**Background**

Technical schools and evening classes want a metalwork project that pupils take home and use. We plan a small tabletop charcoal grill, sold as a kit of finished parts and put together with hand tools. It will cook for two to four people outdoors, on a stone, tiled or metal table.

**Goals**

- Cooking area of at least 500 cm², at two heights at least 20 mm apart.
- Burns 0.4 kg of charcoal under 1.5 kg of food. The loaded cooking surface lifts off with one hand, even with the food 40 mm off centre.
- The fire can be turned up and down from outside with one hand, using 20 N or less. The control must not fall out.
- Ash is caught, and emptied when cold with a pull of 20 N or less. The catcher stays on when the grill is carried, up to a tilt of 30°.
- Two carrying holds, with 20 mm of finger room to hot metal behind them.

**Constraints**

- 2,000 kits a year, at a making cost of €35 or less each.
- At most 350 × 480 × 220 mm assembled, with the fire turned down, and 2.5 kg empty.
- Charcoal bed up to 700 °C, bowl up to 400 °C.
- Surfaces that carry food must suit Regulation (EC) 1935/2004.
- No welding or machining by the pupil; standard metric fasteners.
- The maker is a general metal and wood workshop with turning, welding, punching, laser cutting, milling, tube bending, folding, sawing, painting and tumbling. Castings, pressings, plating and fasteners come from regular suppliers.

**Design reasoning**

## What the grill has to bear

- **Food:** 1.5 kg is 15 N. The worst case is all of it in the middle of one bar.
- **Lifting the loaded grate:** with the food 40 mm beyond the centre, 15 N × 193 mm, plus about 6.5 N of grate × 145 mm, gives 3.8 Nm at the handle. Food 40 mm to one side gives 15 × 40 = 0.6 Nm of roll.
- **Carrying:** I let either grip bear the whole empty weight, 24 N.
- **Feet:** grill without its tray, charcoal and food come to about 41 N, so 20.5 N a foot.
- **Heat:** 700 °C at the coals rules out paint there. The walls, at 400 °C, can take stove paint, except where coals touch them.

## Choosing a bowl, a damper and a grate

| Choice | Taken | Weighed against it | Why the other loses |
|---|---|---|---|
| Bowl | four folded walls, screwed at lapped corners | one deep-drawn bowl | a drawing tool at, say, €20,000 puts €10 on each of the first year's kits, out of €35 |
| Damper | flat slider under the bowl | rotating shutter | a shutter uncovers half its circle at most, so ash stays on the rest |
| Grate | threaded rods between strips | grate cut from sheet | 4 mm bars need 3 mm stainless to carry 15 N; that buys 1.7 kg of sheet and scraps over half |

The funnel is 98 mm square at the bottom and 246 × 260 mm at the mouth, 150 mm higher. Two walls are tall and two are low. The grate lies on the low walls' folded ledges. The tall walls stand about 27 mm above them and stop the grate sideways. Turned a quarter turn, the grate lies on the tall walls' hemmed tops, between small ears, 27 mm higher. That gives the second height without another piece.

## A fire plate that is free to grow

The charcoal plate, 160 × 166 mm, simply rests on the sloping walls. Heated by 680 °C it grows about 1.6 mm across and rides up the slopes instead of buckling against a fixing. Its top lies 85 mm below the rods. At 0.25 kg per litre, 0.4 kg of charcoal makes a bed about 45 mm deep, which leaves some 39 mm under the rods.

Its 49 holes of 8 mm open 2,460 mm². The slider uncovers about 90 × 67 = 6,000 mm², so by area it starts to throttle only when less than about 37 mm is open.

## A slider that stays in

The blade lies on two rails folded from the low walls and, as it comes out, on a guide strip between the feet. Shut, it meets a tab on the rear wall. After 90 mm of travel two lugs at its tail meet the front wall, with 6 mm of tail still on the rails. Ears on the guide strip leave 0.5 mm a side, which limits skew to about 2°. A crank lifts the wooden knob so that it clears the strip by 1.3 mm. The front wall's lower edge sits 0.7 mm above the blade, set with a feeler at assembly.

## Feet that also hold the ash tray

Each foot is a leg, a shelf and a sloping flange. The legs stand inside the tray. The tray's lips reach over the shelves, so it comes along when the grill is lifted. Friction of 0.3 alone would hold it only to atan 0.3 = 17°, so each leg has a nib 1.5 mm high. A lifted tray drops 2 mm and its lips then hang in front of the nibs. Standing, the lips clear them by 0.5 mm and the tray pulls straight out at the back.

## Lifting the grate by one rod

The grate has 17 M4 rods at 14.5 mm pitch. The longer span is the upper one, 249 mm between the hems' tops. With 15 N in the middle of one rod there, the stress at the thread core is 15 × 249 / 4 / 3.04 = 307 MPa; class A2-70 yields at 450 cold and 315 at 400 °C. Over coals at 700 °C a rod may get hotter than that, so its temperature has to be worked out; above 400 °C it needs a thicker core or a shorter span. It must also be loaded hot as a test.

The handle sits on the longer centre rod. A short strip ties the seven middle rods together near the handle. With only three tied, each would see 3,800 / (3 × 3.04) = 417 MPa, still under 450 when cold, but over the yield of 382 left at 100 °C. If the seven shared the whole lift equally, each would see 3,800 / (7 × 3.04) = 179 MPa against 315 at 400 °C. The centre rod takes more than that; how much depends on the near strip's twist, and has to be worked out. The hot lift still needs a test. The centre rod is A4-80, as it also clamps the handle. Two pins 11 mm apart stop the handle rolling, at 600 / 11 = 55 N each.

## Who makes what

At 2,000 a year, laser and press brake need no dedicated dies. Mild steel with paint keeps the cost down; among the pieces we make, stainless goes only into the grate.

| Pieces | Material | Process | What it asks of the shape |
|---|---|---|---|
| Tall walls, feet | DC01, 0.7 mm | laser, brake, stove paint | reliefs beside hems and nibs |
| Slider | DC01, 1 mm | the same | reliefs beside lugs |
| Side walls, ash tray | DC01, 0.5 mm | the same | gaps between neighbouring flanges |
| Guide strip, brackets | DC01, 1.5 mm | laser, brake, tumble, paint | bracket wider than its legs are long |
| Charcoal plate | DC01, 1 mm | laser, one bend, blacken | reliefs beside the tab |
| Grate strips | 304, 2.5 mm | laser, tumble | flat, left bare |
| Ferrule | 304 tube, 18 × 1 | saw, tumble | plain length |
| Grips | beech dowel, 20 mm | saw, drill, tumble, oil | plain ends |
| Slider knob | beech batten | saw, mill, drill, oil | one slit, one set-up |
| Grate handle | beech | turn, drill, oil | smooth arcs |

Bought parts are 22 M4 × 8 body screws with nuts, the rods, grate nuts and cap nuts, five wood screws, two pins, a spring washer and a sleeve nut. All are stainless.

## Putting it together

1. Screw the guide strip under the feet, then the side walls to the feet.
2. Glue and screw the knob to the slider, and push the slider in from the back.
3. Screw on the front wall over the feeler, then the rear wall.
4. Add brackets and grips, slide on the tray, lower the charcoal plate.
5. Press ferrule and pins onto the handle. Build the grate with its rods in a comb jig, and clamp the handle on last.

## Check against the brief

| Target | Verdict |
|---|---|
| Cooking area 500 cm² | met: 236 × 241 mm = 569 cm² at the lower height, slightly more at the upper |
| Two heights, 20 mm apart | met: 27 mm |
| 0.4 kg charcoal | met by volume; burning to be tested |
| 1.5 kg food, one-hand lift | not shown: 307 MPa in one rod under all the food is barely below 315, and only up to 400 °C; 179 MPa in each of the seven tied rods assumes equal shares; rod temperature and the centre rod's share to be worked out, hot loading and lift to be tested |
| Fire control, 20 N, captive | met by sum when clean: 0.3 × 1.2 N = 0.4 N shut, and about 1.5 N wide open, where the overhang levers the blade against the front wall; stopped at both ends; damping, and the pull when hot and ashy, to be tested |
| Tray pull 20 N | met by sum: 0.3 × (21.8 + 23.5 N) = 13.6 N, grate on; to be tested |
| Tray stays on to 30° | estimated 45°; to be tested |
| Finger room 20 mm | met: 25.9 mm over the screw heads; brackets and thin walls under 24 N still to be worked out |
| 350 × 480 × 220 mm | met: 293 × 420 × 198 mm; with the grate in its upper place about 260 × 430 × 209 mm |
| 2.5 kg | not shown: 2.4 kg by sum leaves 0.1 kg for paint, sheet tolerance and the changes still open below, which have to be added up; a kit to be weighed |
| Heat | paint is rated 600 °C against 400 °C walls, but fails where coals at 700 °C touch them; plate unpainted, but mild steel scales at 700 °C, so its life has to be worked out; to be tested |
| Food contact | bare stainless; supplier declarations still needed |
| Hand tools, standard fasteners | met in layout; a class build to be tested |
| €35 | not costed; served by die-free folding, painted mild steel and bought rods |

Thin sheet keeps the mass down. With a charcoal plate of 1.5 mm and tall walls and feet of 1 mm, the grill would weigh 2.74 kg, 0.24 kg too much. The plate is 1 mm, which saves 0.1 kg, and the tall walls and feet are 0.7 mm, which saves 0.3 × 0.8 = 0.24 kg; that makes 2.4 kg. A plate of 0.5 mm would save another 0.1 kg, but would warp and scale through much sooner.

Other trade-offs:

- The tray lies flat on the table and may reach 250 to 300 °C by estimate, so the grill must never stand on wood or plastic.
- Embers would run out of a tray that is open at the front, so it has a front wall there. This is only 7 mm high, to pass between the legs and, with 1.5 mm to spare, under the guide strip's screws. The grill still has to be carried level, or ash runs over the wall and past its ends, with any embers in it. That is still open: the buyer has to say whether ash must stay in up to 30° too. If so, the tray needs a higher, closed front, and the legs and the guide strip's screws must make room for it.
- Nothing seals: the shut slider damps the fire but doesn't put it out.
- The bowl's walls will lose paint where coals touch them. They need a liner that keeps the coals off, or a finish that bears 700 °C; neither is drawn yet, and a liner of 0.5 mm steel around the bed would weigh about 0.15 kg, more than the 0.1 kg left.
- The knob, when shut, lies under the bowl's overhang; its temperature needs a test.
- Threaded rods are harder to clean than plain ones.

Next:

1. Weigh a kit.
2. With the grill hot, put 1.5 kg on the middle of one rod of the raised grate, then lift the full grate. Once the grill is cold and empty, hang it from one grip, then tilt it 30° with cold ash and charcoal crumbs in the tray.

Release waits for both, and for the other tests, the sums, the changes, the buyer's answer, the declarations and the costing still open above.

design.py (build123d, millimetres) builds the pieces and their assembly, and ends with product, the parts list, where each made piece names the folder of its shop programs. Its other words: bodies: what moves as one, the first standing still; joins: how the copies of a body hold; joints: a tree, each at 0 in the pose drawn; loose: taken away before the rest moves; stops: copies that meet at the end of a range; order: each copy with the way it comes from, and how far; show: about six seconds of the product at work; comes_out: pulls right out; carries: the load of its use; yearly: how many are made in a year; spec: the ratings, loads, sizes and flows of such a product.

FILE: design.py
"""Tabletop charcoal grill for a fireproof base outdoors: a folded sheet bowl on two feet in an ash tray, with an air slider and a loose grate."""
from math import acos, atan, cos, degrees, hypot, radians, sin, tan

from build123d import *


# Sheet and fasteners
SHEET = 0.5  # side walls and tray
HEAVY = 0.7  # tall walls and feet, which bear the handles and the weight
FIRM = 1  # air slider, which bears the hand, and charcoal plate
STRIP = 1.5  # brackets and guide strip
BAR = 2.5  # grate strips, which the handle twists when a full grate is lifted
CORNER_R = 2
PLAY = 1  # between folded, painted pieces that slide
M4, M4_PITCH, M4_CLEAR, M4_FLATS = 4, 0.7, 4.5, 7
SCREW_L, HEAD_D, HEAD_H, HEAD_R = 8, 7, 2.6, 0.4  # ISO 1207
NUT_H, CAP_H, CAP_D, CAP_R, CAP_THREAD = 3.2, 8, 6.6, 3.1, 4.8  # ISO 4032, DIN 1587
WASHER_D, WASHER_BORE, WASHER_H = 10, 5.3, 0.5  # DIN 137 spring washer, pressed flat
SLEEVE_D, SLEEVE_L, SLEEVE_THREAD, SLEEVE_HEAD_D, SLEEVE_HEAD_H, SLEEVE_KEY = 5, 15, 12, 9, 2, 3  # sleeve nut M4
PIN_D, PIN_L = 2.5, 20  # ISO 2338
WOOD_D, WOOD_L, WOOD_HEAD, WOOD_PITCH = 3, 16, 6, 1.35
ROUND_HEAD_H, ROUND_HEAD_R = 2.1, 2  # DIN 96
WOOD_CLEAR, WOOD_PILOT, PILOT_DEPTH, DRILL_POINT = 3.5, 2.1, 17, 118

# Feet, guide strip and ash tray
FOOT_L, FOOT_SPAN, LEG_H, SHELF_TAPER = 180, 174, 16, 10
FOOT_FLANGE, FOOT_ROOT, FOOT_TOP, FOOT_R, FOOT_BEND_R = 35, 172, 130, 10, 3
FOOT_PITCH, FOOT_HOLE_UP = 80, 22
GUIDE_L, GUIDE_W, GUIDE_PITCH, GUIDE_X = 160, 20, 140, -70
GUIDE_EAR_W, GUIDE_EAR_H = 3.5, 4.5  # an ear each side of the blade
NIB_L, NIB_H, NIB_RAMP, NIB_PLAY, NIB_NOTCH = 6, 1.5, 2, 0.5, 5  # a nib on each leg keeps the tray on when the grill is carried
TRAY_W = 176
TRAY_LIP, TRAY_END = 5, 10  # lips, and the end wall at the back
TRAY_FRONT = 7  # the front wall keeps embers in, and passes under the guide strip's screws
PULL_W, PULL_L, PULL_R = 40, 12, 5  # the tray's pull
SLIDE_Z = SHEET + LEG_H - HEAVY  # the shelves' underside, and the top of guide strip and rails

# Bowl
BOTTOM, MOUTH_X, MOUTH_Y, RIM_Z = 98, 246, 260, 165
BAND, EAR_W, EAR_H = 27, 7, 6
HEM, HEM_R, HEM_RELIEF = 4, 0.5, 1
LEDGE, RAIL, STOP_TAB = 8, 15, 3.5  # the tab ends just under the blade, clear of the ash
LAP, LAP_TAPER, RELIEF = 20, 30, 4  # the side walls' flanges
CORNER_PITCH, CORNER_SHIFT = 65, 10
BLADE_PLAY = 0.7  # over the blade; a feeler sets it as the front wall is screwed on
BOTTOM_Z = SLIDE_Z - SHEET
DEPTH = RIM_Z - BOTTOM_Z
TALL_LEAN = degrees(atan((MOUTH_X - BOTTOM) / 2 / DEPTH))
SIDE_LEAN = degrees(atan((MOUTH_Y - BOTTOM) / 2 / DEPTH))
TALL_SLANT, SIDE_SLANT = DEPTH / cos(radians(TALL_LEAN)), DEPTH / cos(radians(SIDE_LEAN))
LAP_ANGLE = degrees(acos(sin(radians(TALL_LEAN)) * sin(radians(SIDE_LEAN))))
SLOT_UP = (SHEET + FIRM + BLADE_PLAY) / cos(radians(TALL_LEAN)) + HEAVY * tan(radians(TALL_LEAN))  # the tall walls end above the blade
TALL_TOP = MOUTH_Y - HEAVY
TALL_BOTTOM = BOTTOM - HEAVY + (MOUTH_Y - BOTTOM) * SLOT_UP / TALL_SLANT

# Charcoal plate
PLATE_X, PLATE_HOLE, PLATE_PITCH, PLATE_ROWS = 160, 8, 20, 7
PLATE_TAB_W, PLATE_TAB_H, PLATE_TAB_R, PLATE_RELIEF = 40, 35, 5, 2
PLATE_UP = ((PLATE_X - BOTTOM) / 2 + SHEET / cos(radians(TALL_LEAN))) / tan(radians(TALL_LEAN))
PLATE_Y = BOTTOM + 2 * (PLATE_UP * tan(radians(SIDE_LEAN)) - SHEET / cos(radians(SIDE_LEAN)))  # it seats on all four sides
PLATE_Z = BOTTOM_Z + PLATE_UP

# Air slider
BLADE_L, BLADE_W, BLADE_R = 110, 95, 10  # its round shoulders lead it in between the guide strip's ears
LUG_L, LUG_H, LUG_SPAN = 10, 2.5, 97.5  # two lugs run between the side walls, and meet the front wall at wide open
NECK, CRANK, CRANK_ANGLE, TONGUE = 4, 14, 45, 36  # the crank lifts the block above the guide strip
BLOCK, BLOCK_H, BLOCK_R = 40, 20, 1.5
SLIT_W, SLIT_DEPTH = 1.2, 32

# Carrying handles
GRIP_D, GRIP_L, GRIP_OUT = 20, 100, 40
BRACKET_W, BRACKET_LEG, BRACKET_PITCH, BRACKET_UP = 20, 47, 60, 115

# Grate
RODS, ROD_PITCH, ROD_L, CENTRE_ROD_L, ROD_IN_CAP = 17, 14.5, 300, 405, 4
STRIP_W, STRIP_END, STRIP_R, SHORT_RODS = 15, 6, 4, 7  # the short strip spreads the lift over seven rods
NEAR_Y, SHORT_Y = -155, -137  # the strips' faces toward the handle
FAR_Y = NEAR_Y + ROD_L - 2 * ROD_IN_CAP - BAR
GRATE_Z = RIM_Z + M4 / 2

# Grate handle: diameters, each with its distance from the strip
FERRULE_D, SHOULDER_D, FERRULE_L = 18, 20, 7
COLLAR_D, COLLAR_AT = 26, 16
WAIST_D, WAIST_AT = 22, 46
BELLY_D, BELLY_AT = 29, 95
END_D, HANDLE_L = 16, 120
FERRULE_WALL, NECK_TIGHT, NECK_SHORT = 1, 0.1, 1  # the ferrule is pressed on the neck, and the shoulder clamps it to the strip
PIN_PITCH, PIN_SEAT, PIN_CLEAR = 11, 2.4, 2.7  # two pins in the neck key the handle to the strip
ROD_BORE, NUT_WELL, NUT_WELL_DEPTH = 5.2, 10.5, 3  # the centre rod runs through to a sunk sleeve nut
NECK_D = FERRULE_D - 2 * FERRULE_WALL + NECK_TIGHT
PIN_DEPTH = PIN_L - BAR - NECK_SHORT
HANDLE_SEAT = NEAR_Y - HANDLE_L + NUT_WELL_DEPTH


def setback(angle, t=SHEET, radius=None):
    """From the start of a bend to the sharp corner of the sheet's underside."""
    return ((radius or t) + t * (angle > 0)) * tan(radians(abs(angle) / 2))


def bend_axis(angle, t, radius=None):
    """Height of a bend's axis over the underside; the inside radius is one thickness unless given."""
    return (radius or t) + t if angle > 0 else -(radius or t)


def bent(edge, angle, t, radius=None):
    """Where the sheet goes on after a bend along the edge's x axis; a positive angle folds up."""
    centre = Pos(Z=bend_axis(angle, t, radius))
    return edge * centre * Rot(X=angle) * centre.inverse()


def flange(edge, width, angle, length, tip=None, corner=CORNER_R, t=SHEET, radius=None):
    """Adds a bend and the flat after it, which may taper to its tip, and gives the flat's place."""
    with BuildPart() as leaf:
        with BuildSketch(Plane.XZ):
            Rectangle(width, t, align=(Align.CENTER, Align.MIN))
        revolve(axis=Axis((0, 0, bend_axis(angle, t, radius)), (angle, 0, 0)), revolution_arc=abs(angle))
        with BuildSketch(bent(Pos(), angle, t, radius)) as flat:
            taper(width, tip or width, 0, length)
            if corner:
                fillet(flat.vertices().group_by(Axis.Y)[-1], corner)
        extrude(amount=t)
    add(edge * leaf.part)
    return bent(edge, angle, t, radius)


def taper(root, tip, start, end):
    """Sketches a trapezoid about the y axis."""
    Polygon((-root / 2, start), (root / 2, start), (tip / 2, end), (-tip / 2, end), align=None)


def pilot(d, depth):
    """A drilled blind hole, with the drill's point."""
    with BuildPart() as hole:
        with BuildSketch(Plane.XZ):
            Polygon((0, 0), (0, -depth - d / 2 / tan(radians(DRILL_POINT / 2))), (d / 2, -depth), (d / 2, 0), align=None)
        revolve()
    add(hole.part, mode=Mode.SUBTRACT)


def corner_edge(mouth, slant, side):
    """The middle of a wall's sloping edge, with y pointing out of the wall."""
    return Pos(side * (BOTTOM + mouth) / 4, slant / 2) * Rot(Z=-side * (90 + degrees(atan((mouth - BOTTOM) / 2 / slant))))


def corner_holes(edge, side, y):
    return [edge * Pos(-side * (CORNER_SHIFT + i * CORNER_PITCH), y) for i in (-1, 0, 1)]


def pair(pitch, y=0):
    return [Pos(-pitch / 2, y), Pos(pitch / 2, y)]


TALL_HOLES = [hole for side in (-1, 1) for hole in corner_holes(corner_edge(MOUTH_Y, TALL_SLANT, side), side, -LAP / 2)]
TALL_FOOT = Pos(0, SLOT_UP) * Rot(Z=180)
FOOT_Y = BOTTOM / 2 + SHEET * tan(radians(SIDE_LEAN))  # where a side wall passes the shelf
CRANK_FOOT = Pos(-BLADE_L - NECK, 0) * Rot(Z=90)
TONGUE_ROOT = bent(bent(CRANK_FOOT, CRANK_ANGLE, FIRM) * Pos(0, CRANK), -CRANK_ANGLE, FIRM)
BLOCK_SEAT = TONGUE_ROOT * Pos(0, TONGUE - SLIT_DEPTH + BLOCK / 2, FIRM / 2) * Rot(Z=-90)


def make_front_wall():
    """Tall wall: z = 0 is its inner face, and y runs up the slope from the bowl's bottom."""
    with BuildPart() as wall:
        top = TALL_SLANT - setback(-TALL_LEAN, HEAVY)
        with BuildSketch():
            taper(TALL_BOTTOM, TALL_TOP, SLOT_UP, top)
            with Locations(TALL_HOLES + pair(BRACKET_PITCH, BRACKET_UP)):
                Circle(M4_CLEAR / 2, mode=Mode.SUBTRACT)
        extrude(amount=HEAVY)
        band = BAND - HEM_R - HEAVY
        rim = flange(Pos(0, top), TALL_TOP, -TALL_LEAN, band, corner=0, t=HEAVY) * Pos(0, band)
        with BuildSketch(rim):
            with Locations(pair(TALL_TOP - EAR_W)):
                SlotOverall(2 * (EAR_H + HEM_R + HEAVY), EAR_W, rotation=90)
        extrude(amount=HEAVY)
        with BuildSketch(rim):
            with Locations(pair(TALL_TOP - 2 * EAR_W - HEM_RELIEF)):
                SlotOverall(3 * HEM_RELIEF, HEM_RELIEF, rotation=90)
        extrude(amount=HEAVY, mode=Mode.SUBTRACT)
        flange(rim, TALL_TOP - 2 * (EAR_W + HEM_RELIEF), 180, HEM, t=HEAVY, radius=HEM_R)
    return wall.part


def make_rear_wall():
    """The same wall, with an upright tab below that stops the slider."""
    with BuildPart() as wall:
        add(make_front_wall())
        flange(TALL_FOOT, TALL_BOTTOM, TALL_LEAN, STOP_TAB, tip=TALL_BOTTOM - 2 * STOP_TAB, t=HEAVY)
    return wall.part


def make_side_wall():
    """Low wall: z = 0 is its outer face. A rail below carries the slider, a ledge above the grate."""
    with BuildPart() as wall:
        rail, ledge, lap = setback(90 - SIDE_LEAN), setback(90 + SIDE_LEAN), setback(LAP_ANGLE)
        spread = (MOUTH_X - BOTTOM) / SIDE_SLANT
        inset = lap * hypot(2, spread)
        with BuildSketch():
            taper(BOTTOM + spread * rail - inset, MOUTH_X - spread * ledge - inset, rail, SIDE_SLANT - ledge)
            with Locations(pair(FOOT_PITCH, FOOT_HOLE_UP + SHEET / cos(radians(SIDE_LEAN)))):
                Circle(M4_CLEAR / 2, mode=Mode.SUBTRACT)
        extrude(amount=SHEET)
        width = BOTTOM - RELIEF
        flange(Pos(0, rail) * Rot(Z=180), width, 90 - SIDE_LEAN, RAIL, tip=width - RAIL)
        width = MOUTH_X - 2 * RELIEF
        flange(Pos(0, SIDE_SLANT - ledge), width, 90 + SIDE_LEAN, LEDGE, tip=width - 3 * LEDGE)
        width = hypot(SIDE_SLANT, (MOUTH_X - BOTTOM) / 2) - 2 * RELIEF
        for side in (-1, 1):
            edge = corner_edge(MOUTH_X, SIDE_SLANT, side) * Pos(0, -lap)
            flat = flange(edge, width, LAP_ANGLE, LAP - lap, tip=width - 2 * LAP * tan(radians(LAP_TAPER)))
            with Locations(corner_holes(flat, side, LAP / 2 - lap)):
                Hole(M4_CLEAR / 2, SHEET)
    return wall.part


def make_foot(hand):
    """Shelf on z = 0, y toward the bowl; hand says at which end the guide strip is screwed. At the other, the leg rises to a nib."""
    with BuildPart() as foot:
        back = setback(90 + SIDE_LEAN, HEAVY, FOOT_BEND_R)
        outer = FOOT_Y - FOOT_SPAN / 2 + 2 * HEAVY
        shoulder = -back - SHELF_TAPER
        with BuildSketch() as shelf:
            taper(FOOT_L, FOOT_L, outer, shoulder)
            taper(FOOT_L, FOOT_ROOT, shoulder, -back)
            fillet(shelf.vertices().group_by(Axis.Y)[1], FOOT_R)
            with Locations((hand * GUIDE_X, FOOT_Y - GUIDE_PITCH / 2)):
                Circle(M4_CLEAR / 2, mode=Mode.SUBTRACT)
        extrude(amount=HEAVY)
        leg = flange(Pos(0, outer) * Rot(Z=180), FOOT_L, -90, LEG_H - 2 * HEAVY, corner=HEAVY, t=HEAVY)
        root = leg * Pos(-hand * (FOOT_L - NIB_L) / 2, HEAVY)
        with BuildSketch(root * Pos(Z=HEAVY)):
            Rectangle(NIB_L + 2 * HEAVY, 3 * HEAVY, align=(Align.CENTER, Align.MAX))
        extrude(amount=-NIB_NOTCH, mode=Mode.SUBTRACT)
        with BuildSketch(root) as nib:
            Rectangle(NIB_L, 3 * HEAVY + NIB_H, align=(Align.CENTER, Align.MAX))
            chamfer(nib.vertices().group_by(Axis.Y)[0], NIB_RAMP)
        extrude(amount=HEAVY)
        flat = flange(Pos(0, -back), FOOT_ROOT, 90 + SIDE_LEAN, FOOT_FLANGE - back, FOOT_TOP, FOOT_R, HEAVY, FOOT_BEND_R)
        with Locations([flat * hole for hole in pair(FOOT_PITCH, FOOT_HOLE_UP - back)]):
            Hole(M4_CLEAR / 2, HEAVY)
    return foot.part


def make_right_foot():
    return make_foot(1)


def make_left_foot():
    return make_foot(-1)


def make_guide_strip():
    with BuildPart() as strip:
        with BuildSketch():
            RectangleRounded(GUIDE_L, GUIDE_W, CORNER_R)
            with Locations(pair(GUIDE_PITCH)):
                Circle(M4_CLEAR / 2, mode=Mode.SUBTRACT)
        extrude(amount=STRIP)
        for ear in pair(BLADE_W + PLAY + GUIDE_EAR_W, GUIDE_W / 2):
            flange(ear, GUIDE_EAR_W, 90, GUIDE_EAR_H, corner=HEAVY, t=STRIP)
    return strip.part


def make_ash_tray():
    """Its end wall meets the feet's legs, and its low front wall passes between them. Its lips clear the nibs while the grill stands, and drop onto the shelves when it is lifted."""
    with BuildPart() as tray:
        length, width, height = FOOT_L - SHEET, TRAY_W - 2 * SHEET, LEG_H + NIB_H + NIB_PLAY - 2 * SHEET
        with BuildSketch():
            Rectangle(length, width)
        extrude(amount=SHEET)
        for turn, hand in ((0, 1), (180, -1)):
            side = flange(Rot(Z=turn) * Pos(0, width / 2), length, 90, height, corner=0)
            flange(side * Pos(-hand * NIB_L / 2, height), length - NIB_L, 90, TRAY_LIP - SHEET)
        end = flange(Rot(Z=-90) * Pos(0, length / 2), width, 90, TRAY_END - SHEET)
        flange(end * Pos(0, TRAY_END - SHEET), PULL_W, -90, PULL_L, corner=PULL_R)
        flange(Rot(Z=90) * Pos(0, length / 2), FOOT_SPAN - 4 * PLAY, 90, TRAY_FRONT - 2 * SHEET)
    return tray.part


def make_charcoal_plate():
    with BuildPart() as plate:
        edge = Rot(Z=90) * Pos(0, PLATE_X / 2 - RELIEF)
        with BuildSketch():
            RectangleRounded(PLATE_X, PLATE_Y, CORNER_R)
            with GridLocations(PLATE_PITCH, PLATE_PITCH, PLATE_ROWS, PLATE_ROWS):
                Circle(PLATE_HOLE / 2, mode=Mode.SUBTRACT)
            with Locations(edge):
                Rectangle(PLATE_TAB_W, RELIEF, align=(Align.CENTER, Align.MIN), mode=Mode.SUBTRACT)
                with Locations(pair(PLATE_TAB_W + PLATE_RELIEF, PLATE_RELIEF)):
                    SlotOverall(2 * RELIEF, PLATE_RELIEF, rotation=90, mode=Mode.SUBTRACT)
        extrude(amount=FIRM)
        flange(edge, PLATE_TAB_W, 90, PLATE_TAB_H, corner=PLATE_TAB_R, t=FIRM)
    return plate.part


def make_air_slider():
    """The blade's rear edge lies on x = 0."""
    with BuildPart() as slider:
        lugs = [Pos(-LUG_L / 2, 0) * Rot(Z=turn) * Pos(0, LUG_SPAN / 2 - 2 * FIRM) for turn in (0, 180)]
        with BuildSketch() as blade:
            Rectangle(BLADE_L, BLADE_W, align=(Align.MAX, Align.CENTER))
            fillet(blade.vertices().group_by(Axis.X)[0], BLADE_R)
            Rectangle(BLADE_L + NECK, BLOCK, align=(Align.MAX, Align.CENTER))
            with Locations(lugs):
                Rectangle(LUG_L, LUG_H, align=(Align.CENTER, Align.MIN), mode=Mode.SUBTRACT)
                with Locations(pair(LUG_L + FIRM)):
                    SlotOverall(3 * FIRM, FIRM, rotation=90, mode=Mode.SUBTRACT)
        extrude(amount=FIRM)
        for lug in lugs:
            flange(lug, LUG_L, 90, LUG_H, corner=FIRM, t=FIRM)
        crank = flange(CRANK_FOOT, BLOCK, CRANK_ANGLE, CRANK, corner=0, t=FIRM)
        flange(crank * Pos(0, CRANK), BLOCK, -CRANK_ANGLE, TONGUE, t=FIRM)
        with Locations(BLOCK_SEAT):
            Hole(WOOD_CLEAR / 2, FIRM)
    return slider.part


def make_slider_block():
    with BuildPart() as block:
        with BuildSketch(Plane.YZ):
            RectangleRounded(BLOCK, BLOCK_H, BLOCK_R)
        extrude(amount=BLOCK / 2, both=True)
        with Locations((BLOCK / 2, 0)):
            Box(SLIT_DEPTH, BLOCK, SLIT_W, align=(Align.MAX, Align.CENTER, Align.CENTER), mode=Mode.SUBTRACT)
        with Locations((0, 0, BLOCK_H / 2)):
            CounterSinkHole(WOOD_PILOT / 2, WOOD_HEAD / 2, counter_sink_angle=90)
    return block.part


def make_bracket():
    with BuildPart() as bracket:
        with BuildSketch():
            Rectangle(GRIP_L - 2 * STRIP, BRACKET_W)
            with Locations(pair(BRACKET_PITCH)):
                Circle(M4_CLEAR / 2, mode=Mode.SUBTRACT)
        extrude(amount=STRIP)
        for turn in (-90, 90):
            leg = flange(Rot(Z=turn) * Pos(0, GRIP_L / 2 - STRIP), BRACKET_W, 90, BRACKET_LEG - 2 * STRIP, t=STRIP)
            with Locations(leg * Pos(0, GRIP_OUT - 2 * STRIP)):
                Hole(WOOD_CLEAR / 2, STRIP)
    return bracket.part


def make_grip():
    with BuildPart() as grip:
        Cylinder(GRIP_D / 2, GRIP_L)
        with Locations([Rot(X=turn) * Pos(Z=GRIP_L / 2) for turn in (0, 180)]):
            pilot(WOOD_PILOT, PILOT_DEPTH)
    return grip.part


def make_strip(holes):
    with BuildPart() as strip:
        with BuildSketch():
            RectangleRounded((holes - 1) * ROD_PITCH + 2 * STRIP_END, STRIP_W, STRIP_R)
            with GridLocations(ROD_PITCH, 0, holes, 1):
                Circle(M4_CLEAR / 2, mode=Mode.SUBTRACT)
        extrude(amount=BAR)
    return strip.part


def make_long_strip():
    """Both are alike; the near one takes the handle's pins."""
    with BuildPart() as strip:
        add(make_strip(RODS))
        with Locations(pair(PIN_PITCH)):
            Hole(PIN_CLEAR / 2, BAR)
    return strip.part


def make_short_strip():
    return make_strip(SHORT_RODS)


def make_grate_handle():
    """The grate's strip lies at z = 0."""
    with BuildPart() as handle:
        collar, waist, belly = Vector(COLLAR_D / 2, COLLAR_AT), Vector(WAIST_D / 2, WAIST_AT), Vector(BELLY_D / 2, BELLY_AT)
        with BuildSketch(Plane.XZ):
            with BuildLine():
                Polyline((END_D / 2, HANDLE_L), (0, HANDLE_L), (0, NECK_SHORT), (NECK_D / 2, NECK_SHORT),
                         (NECK_D / 2, FERRULE_L), (SHOULDER_D / 2, FERRULE_L))
                TangentArc(collar, (SHOULDER_D / 2, FERRULE_L), tangent=(0, -1))
                for low, high in ((collar, waist), (waist, belly)):
                    TangentArc(low, (low + high) / 2, tangent=(0, 1))
                    TangentArc(high, (low + high) / 2, tangent=(0, -1))
                TangentArc(belly, (END_D / 2, HANDLE_L), tangent=(0, 1))
            make_face()
        revolve()
        with Locations((0, 0, HANDLE_L)):
            CounterBoreHole(ROD_BORE / 2, NUT_WELL / 2, NUT_WELL_DEPTH)
        with Locations([pin * Pos(Z=NECK_SHORT) * Rot(X=180) for pin in pair(PIN_PITCH)]):
            pilot(PIN_SEAT, PIN_DEPTH)
    return handle.part


def make_tube(outer, inner, length):
    with BuildPart() as tube:
        with BuildSketch():
            Circle(outer / 2)
            Circle(inner / 2, mode=Mode.SUBTRACT)
        extrude(amount=length)
    return tube.part


def make_ferrule():
    return make_tube(FERRULE_D, FERRULE_D - 2 * FERRULE_WALL, FERRULE_L)


def make_pin():
    with BuildPart() as pin:
        Cylinder(PIN_D / 2, PIN_L, align=(Align.CENTER, Align.CENTER, Align.MIN))
        chamfer(pin.edges().filter_by(GeomType.CIRCLE), PIN_D / 10)
    return pin.part


def make_rod(length):
    with BuildPart() as rod:
        Cylinder(M4 / 2, length, align=(Align.CENTER, Align.CENTER, Align.MAX))
    return rod.part


def make_nut(cap=False):
    with BuildPart() as nut:
        with BuildSketch():
            RegularPolygon(M4_FLATS / 2, 6, major_radius=False)
        extrude(amount=NUT_H)
        if cap:
            Cylinder(CAP_D / 2, CAP_H, align=(Align.CENTER, Align.CENTER, Align.MIN))
            fillet(nut.edges().sort_by(Axis.Z)[-1], CAP_R)
        Hole(M4 / 2, CAP_THREAD)
    return nut.part

def make_sleeve_nut():
    with BuildPart() as nut:
        Cylinder(SLEEVE_HEAD_D / 2, SLEEVE_HEAD_H, align=(Align.CENTER, Align.CENTER, Align.MIN))
        fillet(nut.edges().sort_by(Axis.Z)[-1], HEAD_R)
        Cylinder(SLEEVE_D / 2, SLEEVE_L, align=(Align.CENTER, Align.CENTER, Align.MAX))
        with BuildSketch():
            RegularPolygon(SLEEVE_KEY / 2, 6, major_radius=False)
        extrude(amount=SLEEVE_HEAD_H, mode=Mode.SUBTRACT)
        with Locations((0, 0, -SLEEVE_L)):
            Hole(M4 / 2, SLEEVE_THREAD)
    return nut.part


def make_screw(d, length, head_d, head_h, crown):
    """A slotted screw, whose head is rounded by crown."""
    with BuildPart() as screw:
        Cylinder(head_d / 2, head_h, align=(Align.CENTER, Align.CENTER, Align.MIN))
        fillet(screw.edges().sort_by(Axis.Z)[-1], crown)
        Cylinder(d / 2, length, align=(Align.CENTER, Align.CENTER, Align.MAX))
        with Locations((0, 0, head_h)):
            Box(head_d, 0.3 * d, head_h, mode=Mode.SUBTRACT)
    return screw.part

def make_block_screw():
    with BuildPart() as screw:
        down = (Align.CENTER, Align.CENTER, Align.MAX)
        Cone(WOOD_D / 2, WOOD_HEAD / 2, (WOOD_HEAD - WOOD_D) / 2, align=down)
        Cylinder(WOOD_D / 2, WOOD_L, align=down)
        for turn in (0, 90):
            Box(WOOD_D, WOOD_D / 4, WOOD_D, rotation=(0, 0, turn), mode=Mode.SUBTRACT)
    return screw.part


# Places
TALL = [Rot(Z=turn) * Pos(0, -BOTTOM / 2, BOTTOM_Z) * Rot(X=90 + TALL_LEAN) for turn in (-90, 90)]
SIDES = [Rot(Z=turn) * Pos(0, BOTTOM / 2, BOTTOM_Z) * Rot(X=90 - SIDE_LEAN) for turn in (180, 0)]
FEET = [Rot(Z=turn) * Pos(0, -FOOT_Y, SLIDE_Z) for turn in (0, 180)]
GUIDE = Pos(GUIDE_X, 0, SLIDE_Z - STRIP) * Rot(Z=90)
BRACKETS = [wall * Pos(0, BRACKET_UP, HEAVY) for wall in TALL]
GRIPS = [bracket * Pos(Z=GRIP_OUT) * Rot(Y=90) for bracket in BRACKETS]
SLIDER = Pos((TALL[1] * bent(TALL_FOOT, TALL_LEAN, HEAVY)).position.X, 0, SLIDE_Z)
SLIDER_OPEN = SLIDER.position.X - LUG_L - (TALL[0] * TALL_FOOT).position.X
GRIP_SEATS = [grip * Rot(X=turn) * Pos(Z=GRIP_L / 2 + STRIP) for grip in GRIPS for turn in (0, 180)]
BOLTS = [  # the seat of each body screw's head, and the thickness that it clamps
    *[(GUIDE * hole * Pos(Z=STRIP + HEAVY), STRIP + HEAVY) for hole in pair(GUIDE_PITCH)],
    *[(foot * Rot(X=90 + SIDE_LEAN) * hole * Pos(Z=HEAVY), HEAVY + SHEET) for foot in FEET for hole in pair(FOOT_PITCH, FOOT_HOLE_UP)],
    *[(wall * hole * Pos(Z=HEAVY), HEAVY + SHEET) for wall in TALL for hole in TALL_HOLES],
    *[(bracket * hole * Pos(Z=STRIP), STRIP + HEAVY) for bracket in BRACKETS for hole in pair(BRACKET_PITCH)],
]
ROD_X = [(i - RODS // 2) * ROD_PITCH for i in range(RODS)]
OUTER_X = [x for x in ROD_X if x]
SHORT_X = ROD_X[(RODS - SHORT_RODS) // 2:(RODS + SHORT_RODS) // 2]


def on_grate(x, y, way):
    """A place on a rod's axis, with z along +y or -y."""
    return Pos(x, y, GRATE_Z) * Rot(X=-90 * way)


if __name__ == "__main__":
    side_wall, bracket, grip, long_strip = make_side_wall(), make_bracket(), make_grip(), make_long_strip()
    screw = make_screw(M4, SCREW_L, HEAD_D, HEAD_H, HEAD_R)
    grip_screw = make_screw(WOOD_D, WOOD_L, WOOD_HEAD, ROUND_HEAD_H, ROUND_HEAD_R)
    rod, pin, nut, cap_nut = make_rod(ROD_L), make_pin(), make_nut(), make_nut(cap=True)
    assembly = Compound(children=[
        TALL[0] * make_front_wall(),  # Front wall-1
        TALL[1] * make_rear_wall(),  # Rear wall-1
        *[place * side_wall for place in SIDES],  # Side wall
        FEET[0] * make_right_foot(),  # Right foot-1
        FEET[1] * make_left_foot(),  # Left foot-1
        GUIDE * make_guide_strip(),  # Guide strip-1
        Pos(-SHEET / 2, 0) * make_ash_tray(),  # Ash tray-1
        Pos(Z=PLATE_Z) * make_charcoal_plate(),  # Charcoal plate-1
        SLIDER * make_air_slider(),  # Air slider-1
        SLIDER * BLOCK_SEAT * make_slider_block(),  # Slider block-1
        SLIDER * BLOCK_SEAT * Pos(Z=BLOCK_H / 2) * make_block_screw(),  # Block screw-1
        *[place * bracket for place in BRACKETS],  # Bracket
        *[place * grip for place in GRIPS],  # Grip
        *[seat * grip_screw for seat in GRIP_SEATS],  # Grip screw
        *[seat * screw for seat, _ in BOLTS],  # Screw
        *[seat * Pos(Z=-clamped - NUT_H) * nut for seat, clamped in BOLTS],  # Nut
        *[on_grate(0, y, 1) * long_strip for y in (NEAR_Y, FAR_Y)],  # Long strip
        on_grate(0, SHORT_Y, 1) * make_short_strip(),  # Short strip-1
        *[on_grate(x, FAR_Y + BAR + ROD_IN_CAP, 1) * rod for x in OUTER_X],  # Grate rod
        on_grate(0, FAR_Y + BAR + ROD_IN_CAP, 1) * make_rod(CENTRE_ROD_L),  # Centre rod-1
        *[on_grate(x, y, 1) * nut for y in (SHORT_Y - NUT_H, SHORT_Y + BAR) for x in SHORT_X],  # Grate nut
        *[on_grate(x, y, 1) * nut for y in (NEAR_Y + BAR, FAR_Y - NUT_H) for x in ROD_X],  # Grate nut
        *[on_grate(x, NEAR_Y, -1) * cap_nut for x in OUTER_X],  # Cap nut
        *[on_grate(x, FAR_Y + BAR, 1) * cap_nut for x in ROD_X],  # Cap nut
        on_grate(0, NEAR_Y, -1) * make_grate_handle(),  # Grate handle-1
        on_grate(0, NEAR_Y, -1) * make_ferrule(),  # Ferrule-1
        on_grate(0, HANDLE_SEAT, -1) * make_tube(WASHER_D, WASHER_BORE, WASHER_H),  # Washer-1
        on_grate(0, HANDLE_SEAT - WASHER_H, -1) * make_sleeve_nut(),  # Sleeve nut-1
        *[on_grate(0, NEAR_Y + BAR, -1) * place * pin for place in pair(PIN_PITCH)],  # Handle pin
    ])


def copies(name, first, last):
    return [f"{name}-{i}" for i in range(first, last + 1)]


def made(folder, material, finish):
    return {"folder": folder, "material": material, "finish": finish}


def stainless(name, *threads):
    return {"bought": name, "material": STAINLESS, "finish": "stainless steel", **({"threads": threads} if threads else {})}


def thread(male, d, pitch, start, end):
    return {"male": male, "d": d, "pitch": pitch, "from": [0, 0, start], "to": [0, 0, end]}


def put(names, way, travel):
    return {"put": names, "from": list(way), "travel": travel}


def normal(place):
    return Plane(place).z_dir


def bolting(first, last):
    """Body screws go in from outside, and their nuts go on from inside."""
    way = normal(BOLTS[first - 1][0])
    return [put(copies("Screw", first, last), way, SCREW_L + 1), put(copies("Nut", first, last), -way, SCREW_L)]


STEEL, STAINLESS, WOOD = "steel DC01", "stainless steel 304", "beech"
BLACK = "matt black paint"  # silicone stove paint for 600 C
GRATE_RODS = copies("Grate rod", 1, RODS - 1) + ["Centre rod-1"]
MIDDLE_RODS = copies("Grate rod", (RODS - SHORT_RODS) // 2 + 1, (RODS + SHORT_RODS) // 2 - 1) + ["Centre rod-1"]
PINS = copies("Handle pin", 1, 2)
SHORT_NUTS = 2 * SHORT_RODS
UP, NEAR, FAR = (0, 0, 1), (0, -1, 0), (0, 1, 0)

product = {
    "name": "Tabletop charcoal grill",
    "yearly": 2000,
    "pieces": {
        "Front wall": made("front_wall", STEEL, BLACK),
        "Rear wall": made("rear_wall", STEEL, BLACK),
        "Side wall": made("side_wall", STEEL, BLACK),
        "Right foot": made("right_foot", STEEL, BLACK),
        "Left foot": made("left_foot", STEEL, BLACK),
        "Guide strip": made("guide_strip", STEEL, BLACK),
        "Ash tray": made("ash_tray", STEEL, BLACK),
        "Charcoal plate": made("charcoal_plate", STEEL, "blackened steel"),  # embers would burn paint off
        "Air slider": made("air_slider", STEEL, BLACK),
        "Bracket": made("bracket", STEEL, BLACK),
        "Long strip": made("long_strip", STAINLESS, "stainless steel"),
        "Short strip": made("short_strip", STAINLESS, "stainless steel"),
        "Ferrule": made("ferrule", STAINLESS, "stainless steel"),
        "Slider block": made("slider_block", WOOD, WOOD),
        "Grip": made("grip", WOOD, WOOD),
        "Grate handle": made("grate_handle", WOOD, WOOD),
        "Screw": stainless(f"ISO 1207 M4x{SCREW_L} cheese-head screw, A2", thread(True, M4, M4_PITCH, 0, -SCREW_L)),
        "Nut": stainless("ISO4032 M4"),
        "Grate nut": stainless("ISO4032 M4"),
        "Cap nut": stainless("DIN1587 M4"),
        "Grate rod": stainless(f"ROD M4x{ROD_L}"),  # class A2-70
        "Centre rod": {**stainless(f"ROD M4x{CENTRE_ROD_L}"), "material": "stainless steel 316"},  # class A4-80, for the handle's moment
        "Block screw": stainless(f"WOOD {WOOD_D}x{WOOD_L}"),
        "Grip screw": stainless("DIN 96 3x16 round-head wood screw, A2", thread(True, WOOD_D, -WOOD_PITCH, 0, -WOOD_L)),
        "Washer": stainless("DIN137 M5"),  # it follows the wood as this dries
        "Sleeve nut": stainless(f"sleeve nut M4x{SLEEVE_L}, flat head with hexagon socket, A2",
                                thread(False, M4, M4_PITCH, -SLEEVE_L, SLEEVE_THREAD - SLEEVE_L)),
        "Handle pin": stainless(f"ISO2338 {PIN_D}x{PIN_L}"),
    },
    "bodies": {
        "bowl": ["Front wall-1"],
        "slider": ["Air slider-1", "Slider block-1", "Block screw-1"],
        "tray": ["Ash tray-1"],
        "grate": [*GRATE_RODS, *copies("Long strip", 1, 2), "Short strip-1", *copies("Grate nut", 1, SHORT_NUTS + 2 * RODS),
                  *copies("Cap nut", 1, 2 * RODS - 1), "Grate handle-1", "Ferrule-1", *PINS, "Washer-1", "Sleeve nut-1"],
    },
    "joins": [["Charcoal plate-1", "Side wall-1", "rests"], ["Charcoal plate-1", "Side wall-2", "rests"],
              ["Slider block-1", "Air slider-1", "glue"], *[[name, "Grate handle-1", "press"] for name in ("Ferrule-1", *PINS)]],
    "joints": [
        {"name": "air", "type": "slide", "on": "bowl", "moves": "slider", "at": [0, 0, SLIDE_Z], "axis": [-1, 0, 0], "range": [0, SLIDER_OPEN]},
        {"name": "ash", "type": "slide", "on": "bowl", "moves": "tray", "at": [0, 0, SHEET], "axis": [1, 0, 0],
         "range": [0, FOOT_L + 2 * SHEET], "comes_out": True},  # when cold, one hand holds a grip and the other draws the tray from under the legs
        {"name": "lift", "type": "slide", "on": "bowl", "moves": "grate", "at": [0, 0, GRATE_Z], "axis": UP,
         "range": [0, 80], "loose": True},  # unguided: it lies on the ledges and can be taken right away
    ],
    "stops": [{"joint": "air", "at": 0, "between": ["Air slider-1", "Rear wall-1"]},
              {"joint": "air", "at": SLIDER_OPEN, "between": ["Air slider-1", "Front wall-1"]},
              {"joint": "ash", "at": 0, "between": ["Ash tray-1", "Right foot-1"]}],
    "order": [
        {"put": ["Guide strip-1"]},
        put(["Right foot-1", "Left foot-1"], UP, 30), *bolting(1, 2),
        put(["Side wall-1"], normal(SIDES[0]), 40), *bolting(3, 4),
        put(["Side wall-2"], UP, 60), *bolting(5, 6),
        {"group": "slider", "steps": [{"put": ["Air slider-1"]}, put(["Slider block-1"], (-1, 0, 0), BLOCK), put(["Block screw-1"], UP, BLOCK_H)]},
        put(["@slider"], (1, 0, 0), 230),
        put(["Front wall-1"], (-1, 0, 1), 80), *bolting(7, 12),
        put(["Rear wall-1"], (1, 0, 0), 80), *bolting(13, 18),
        put(["Bracket-1"], normal(TALL[0]), 30), *bolting(19, 20),
        put(["Bracket-2"], normal(TALL[1]), 30), *bolting(21, 22),
        *[put([f"Grip-{i}"], normal(wall), 30) for i, wall in enumerate(TALL, 1)],
        *[put([f"Grip screw-{i}"], normal(seat), WOOD_L + 2) for i, seat in enumerate(GRIP_SEATS, 1)],
        put(["Ash tray-1"], (1, 0, 0), FOOT_L + 10),
        put(["Charcoal plate-1"], UP, 130),
        {"group": "handle", "steps": [{"put": ["Grate handle-1"]}, put(["Ferrule-1"], FAR, 10), put(PINS, FAR, PIN_L)]},
        {"group": "grate", "steps": [
            {"put": ["Short strip-1"]},
            put(MIDDLE_RODS, FAR, 150),
            put(copies("Grate nut", 1, SHORT_RODS), NEAR, 150),
            put(copies("Grate nut", SHORT_RODS + 1, SHORT_NUTS), FAR, ROD_L),
            put([rod for rod in GRATE_RODS if rod not in MIDDLE_RODS], UP, 20),  # they lie in a comb jig until the strips are on
            put(copies("Grate nut", SHORT_NUTS + 1, SHORT_NUTS + RODS), NEAR, 130),
            put(copies("Grate nut", SHORT_NUTS + RODS + 1, SHORT_NUTS + 2 * RODS), FAR, 20),
            put(["Long strip-1"], NEAR, 130), put(copies("Cap nut", 1, RODS - 1), NEAR, 10),
            put(["Long strip-2"], FAR, 20), put(copies("Cap nut", RODS, 2 * RODS - 1), FAR, 10),
            put(["@handle"], NEAR, HANDLE_L), put(["Washer-1"], NEAR, 20), put(["Sleeve nut-1"], NEAR, 20)]},
        put(["@grate"], UP, 60),
    ],
    "show": [{"move": {"lift": 70}, "seconds": 1.2}, {"move": {"air": SLIDER_OPEN}, "seconds": 1.2}, {"move": {"lift": 0}, "seconds": 1.2},
             {"move": {"air": 0}, "seconds": 1}, {"move": {"ash": 100}, "seconds": 1}, {"move": {"ash": 0}, "seconds": 1}],
    "carries": [{"on": GRATE_RODS, "newtons": 20}, {"on": ["Charcoal plate-1"], "newtons": 5}],
    "spec": {
        "size": [293, 420, 198], "grams": 2400,
        "hot": {"Charcoal plate-1": 700},  # the heat comes from the charcoal on it
        "loads": [{"on": f"Grip-{i}", "newtons": 24, "way": UP} for i in (1, 2)],
        "flows": [{"of": "air", "bar": 0, "in": [0, 0, SLIDE_Z / 2], "out": [0, 0, PLATE_Z + PLATE_TAB_H],
                   "open": {"air": SLIDER_OPEN}, "shut": {"air": 0}, "bore": PLATE_HOLE}],  # shut, the slider only damps the draught
    },
}
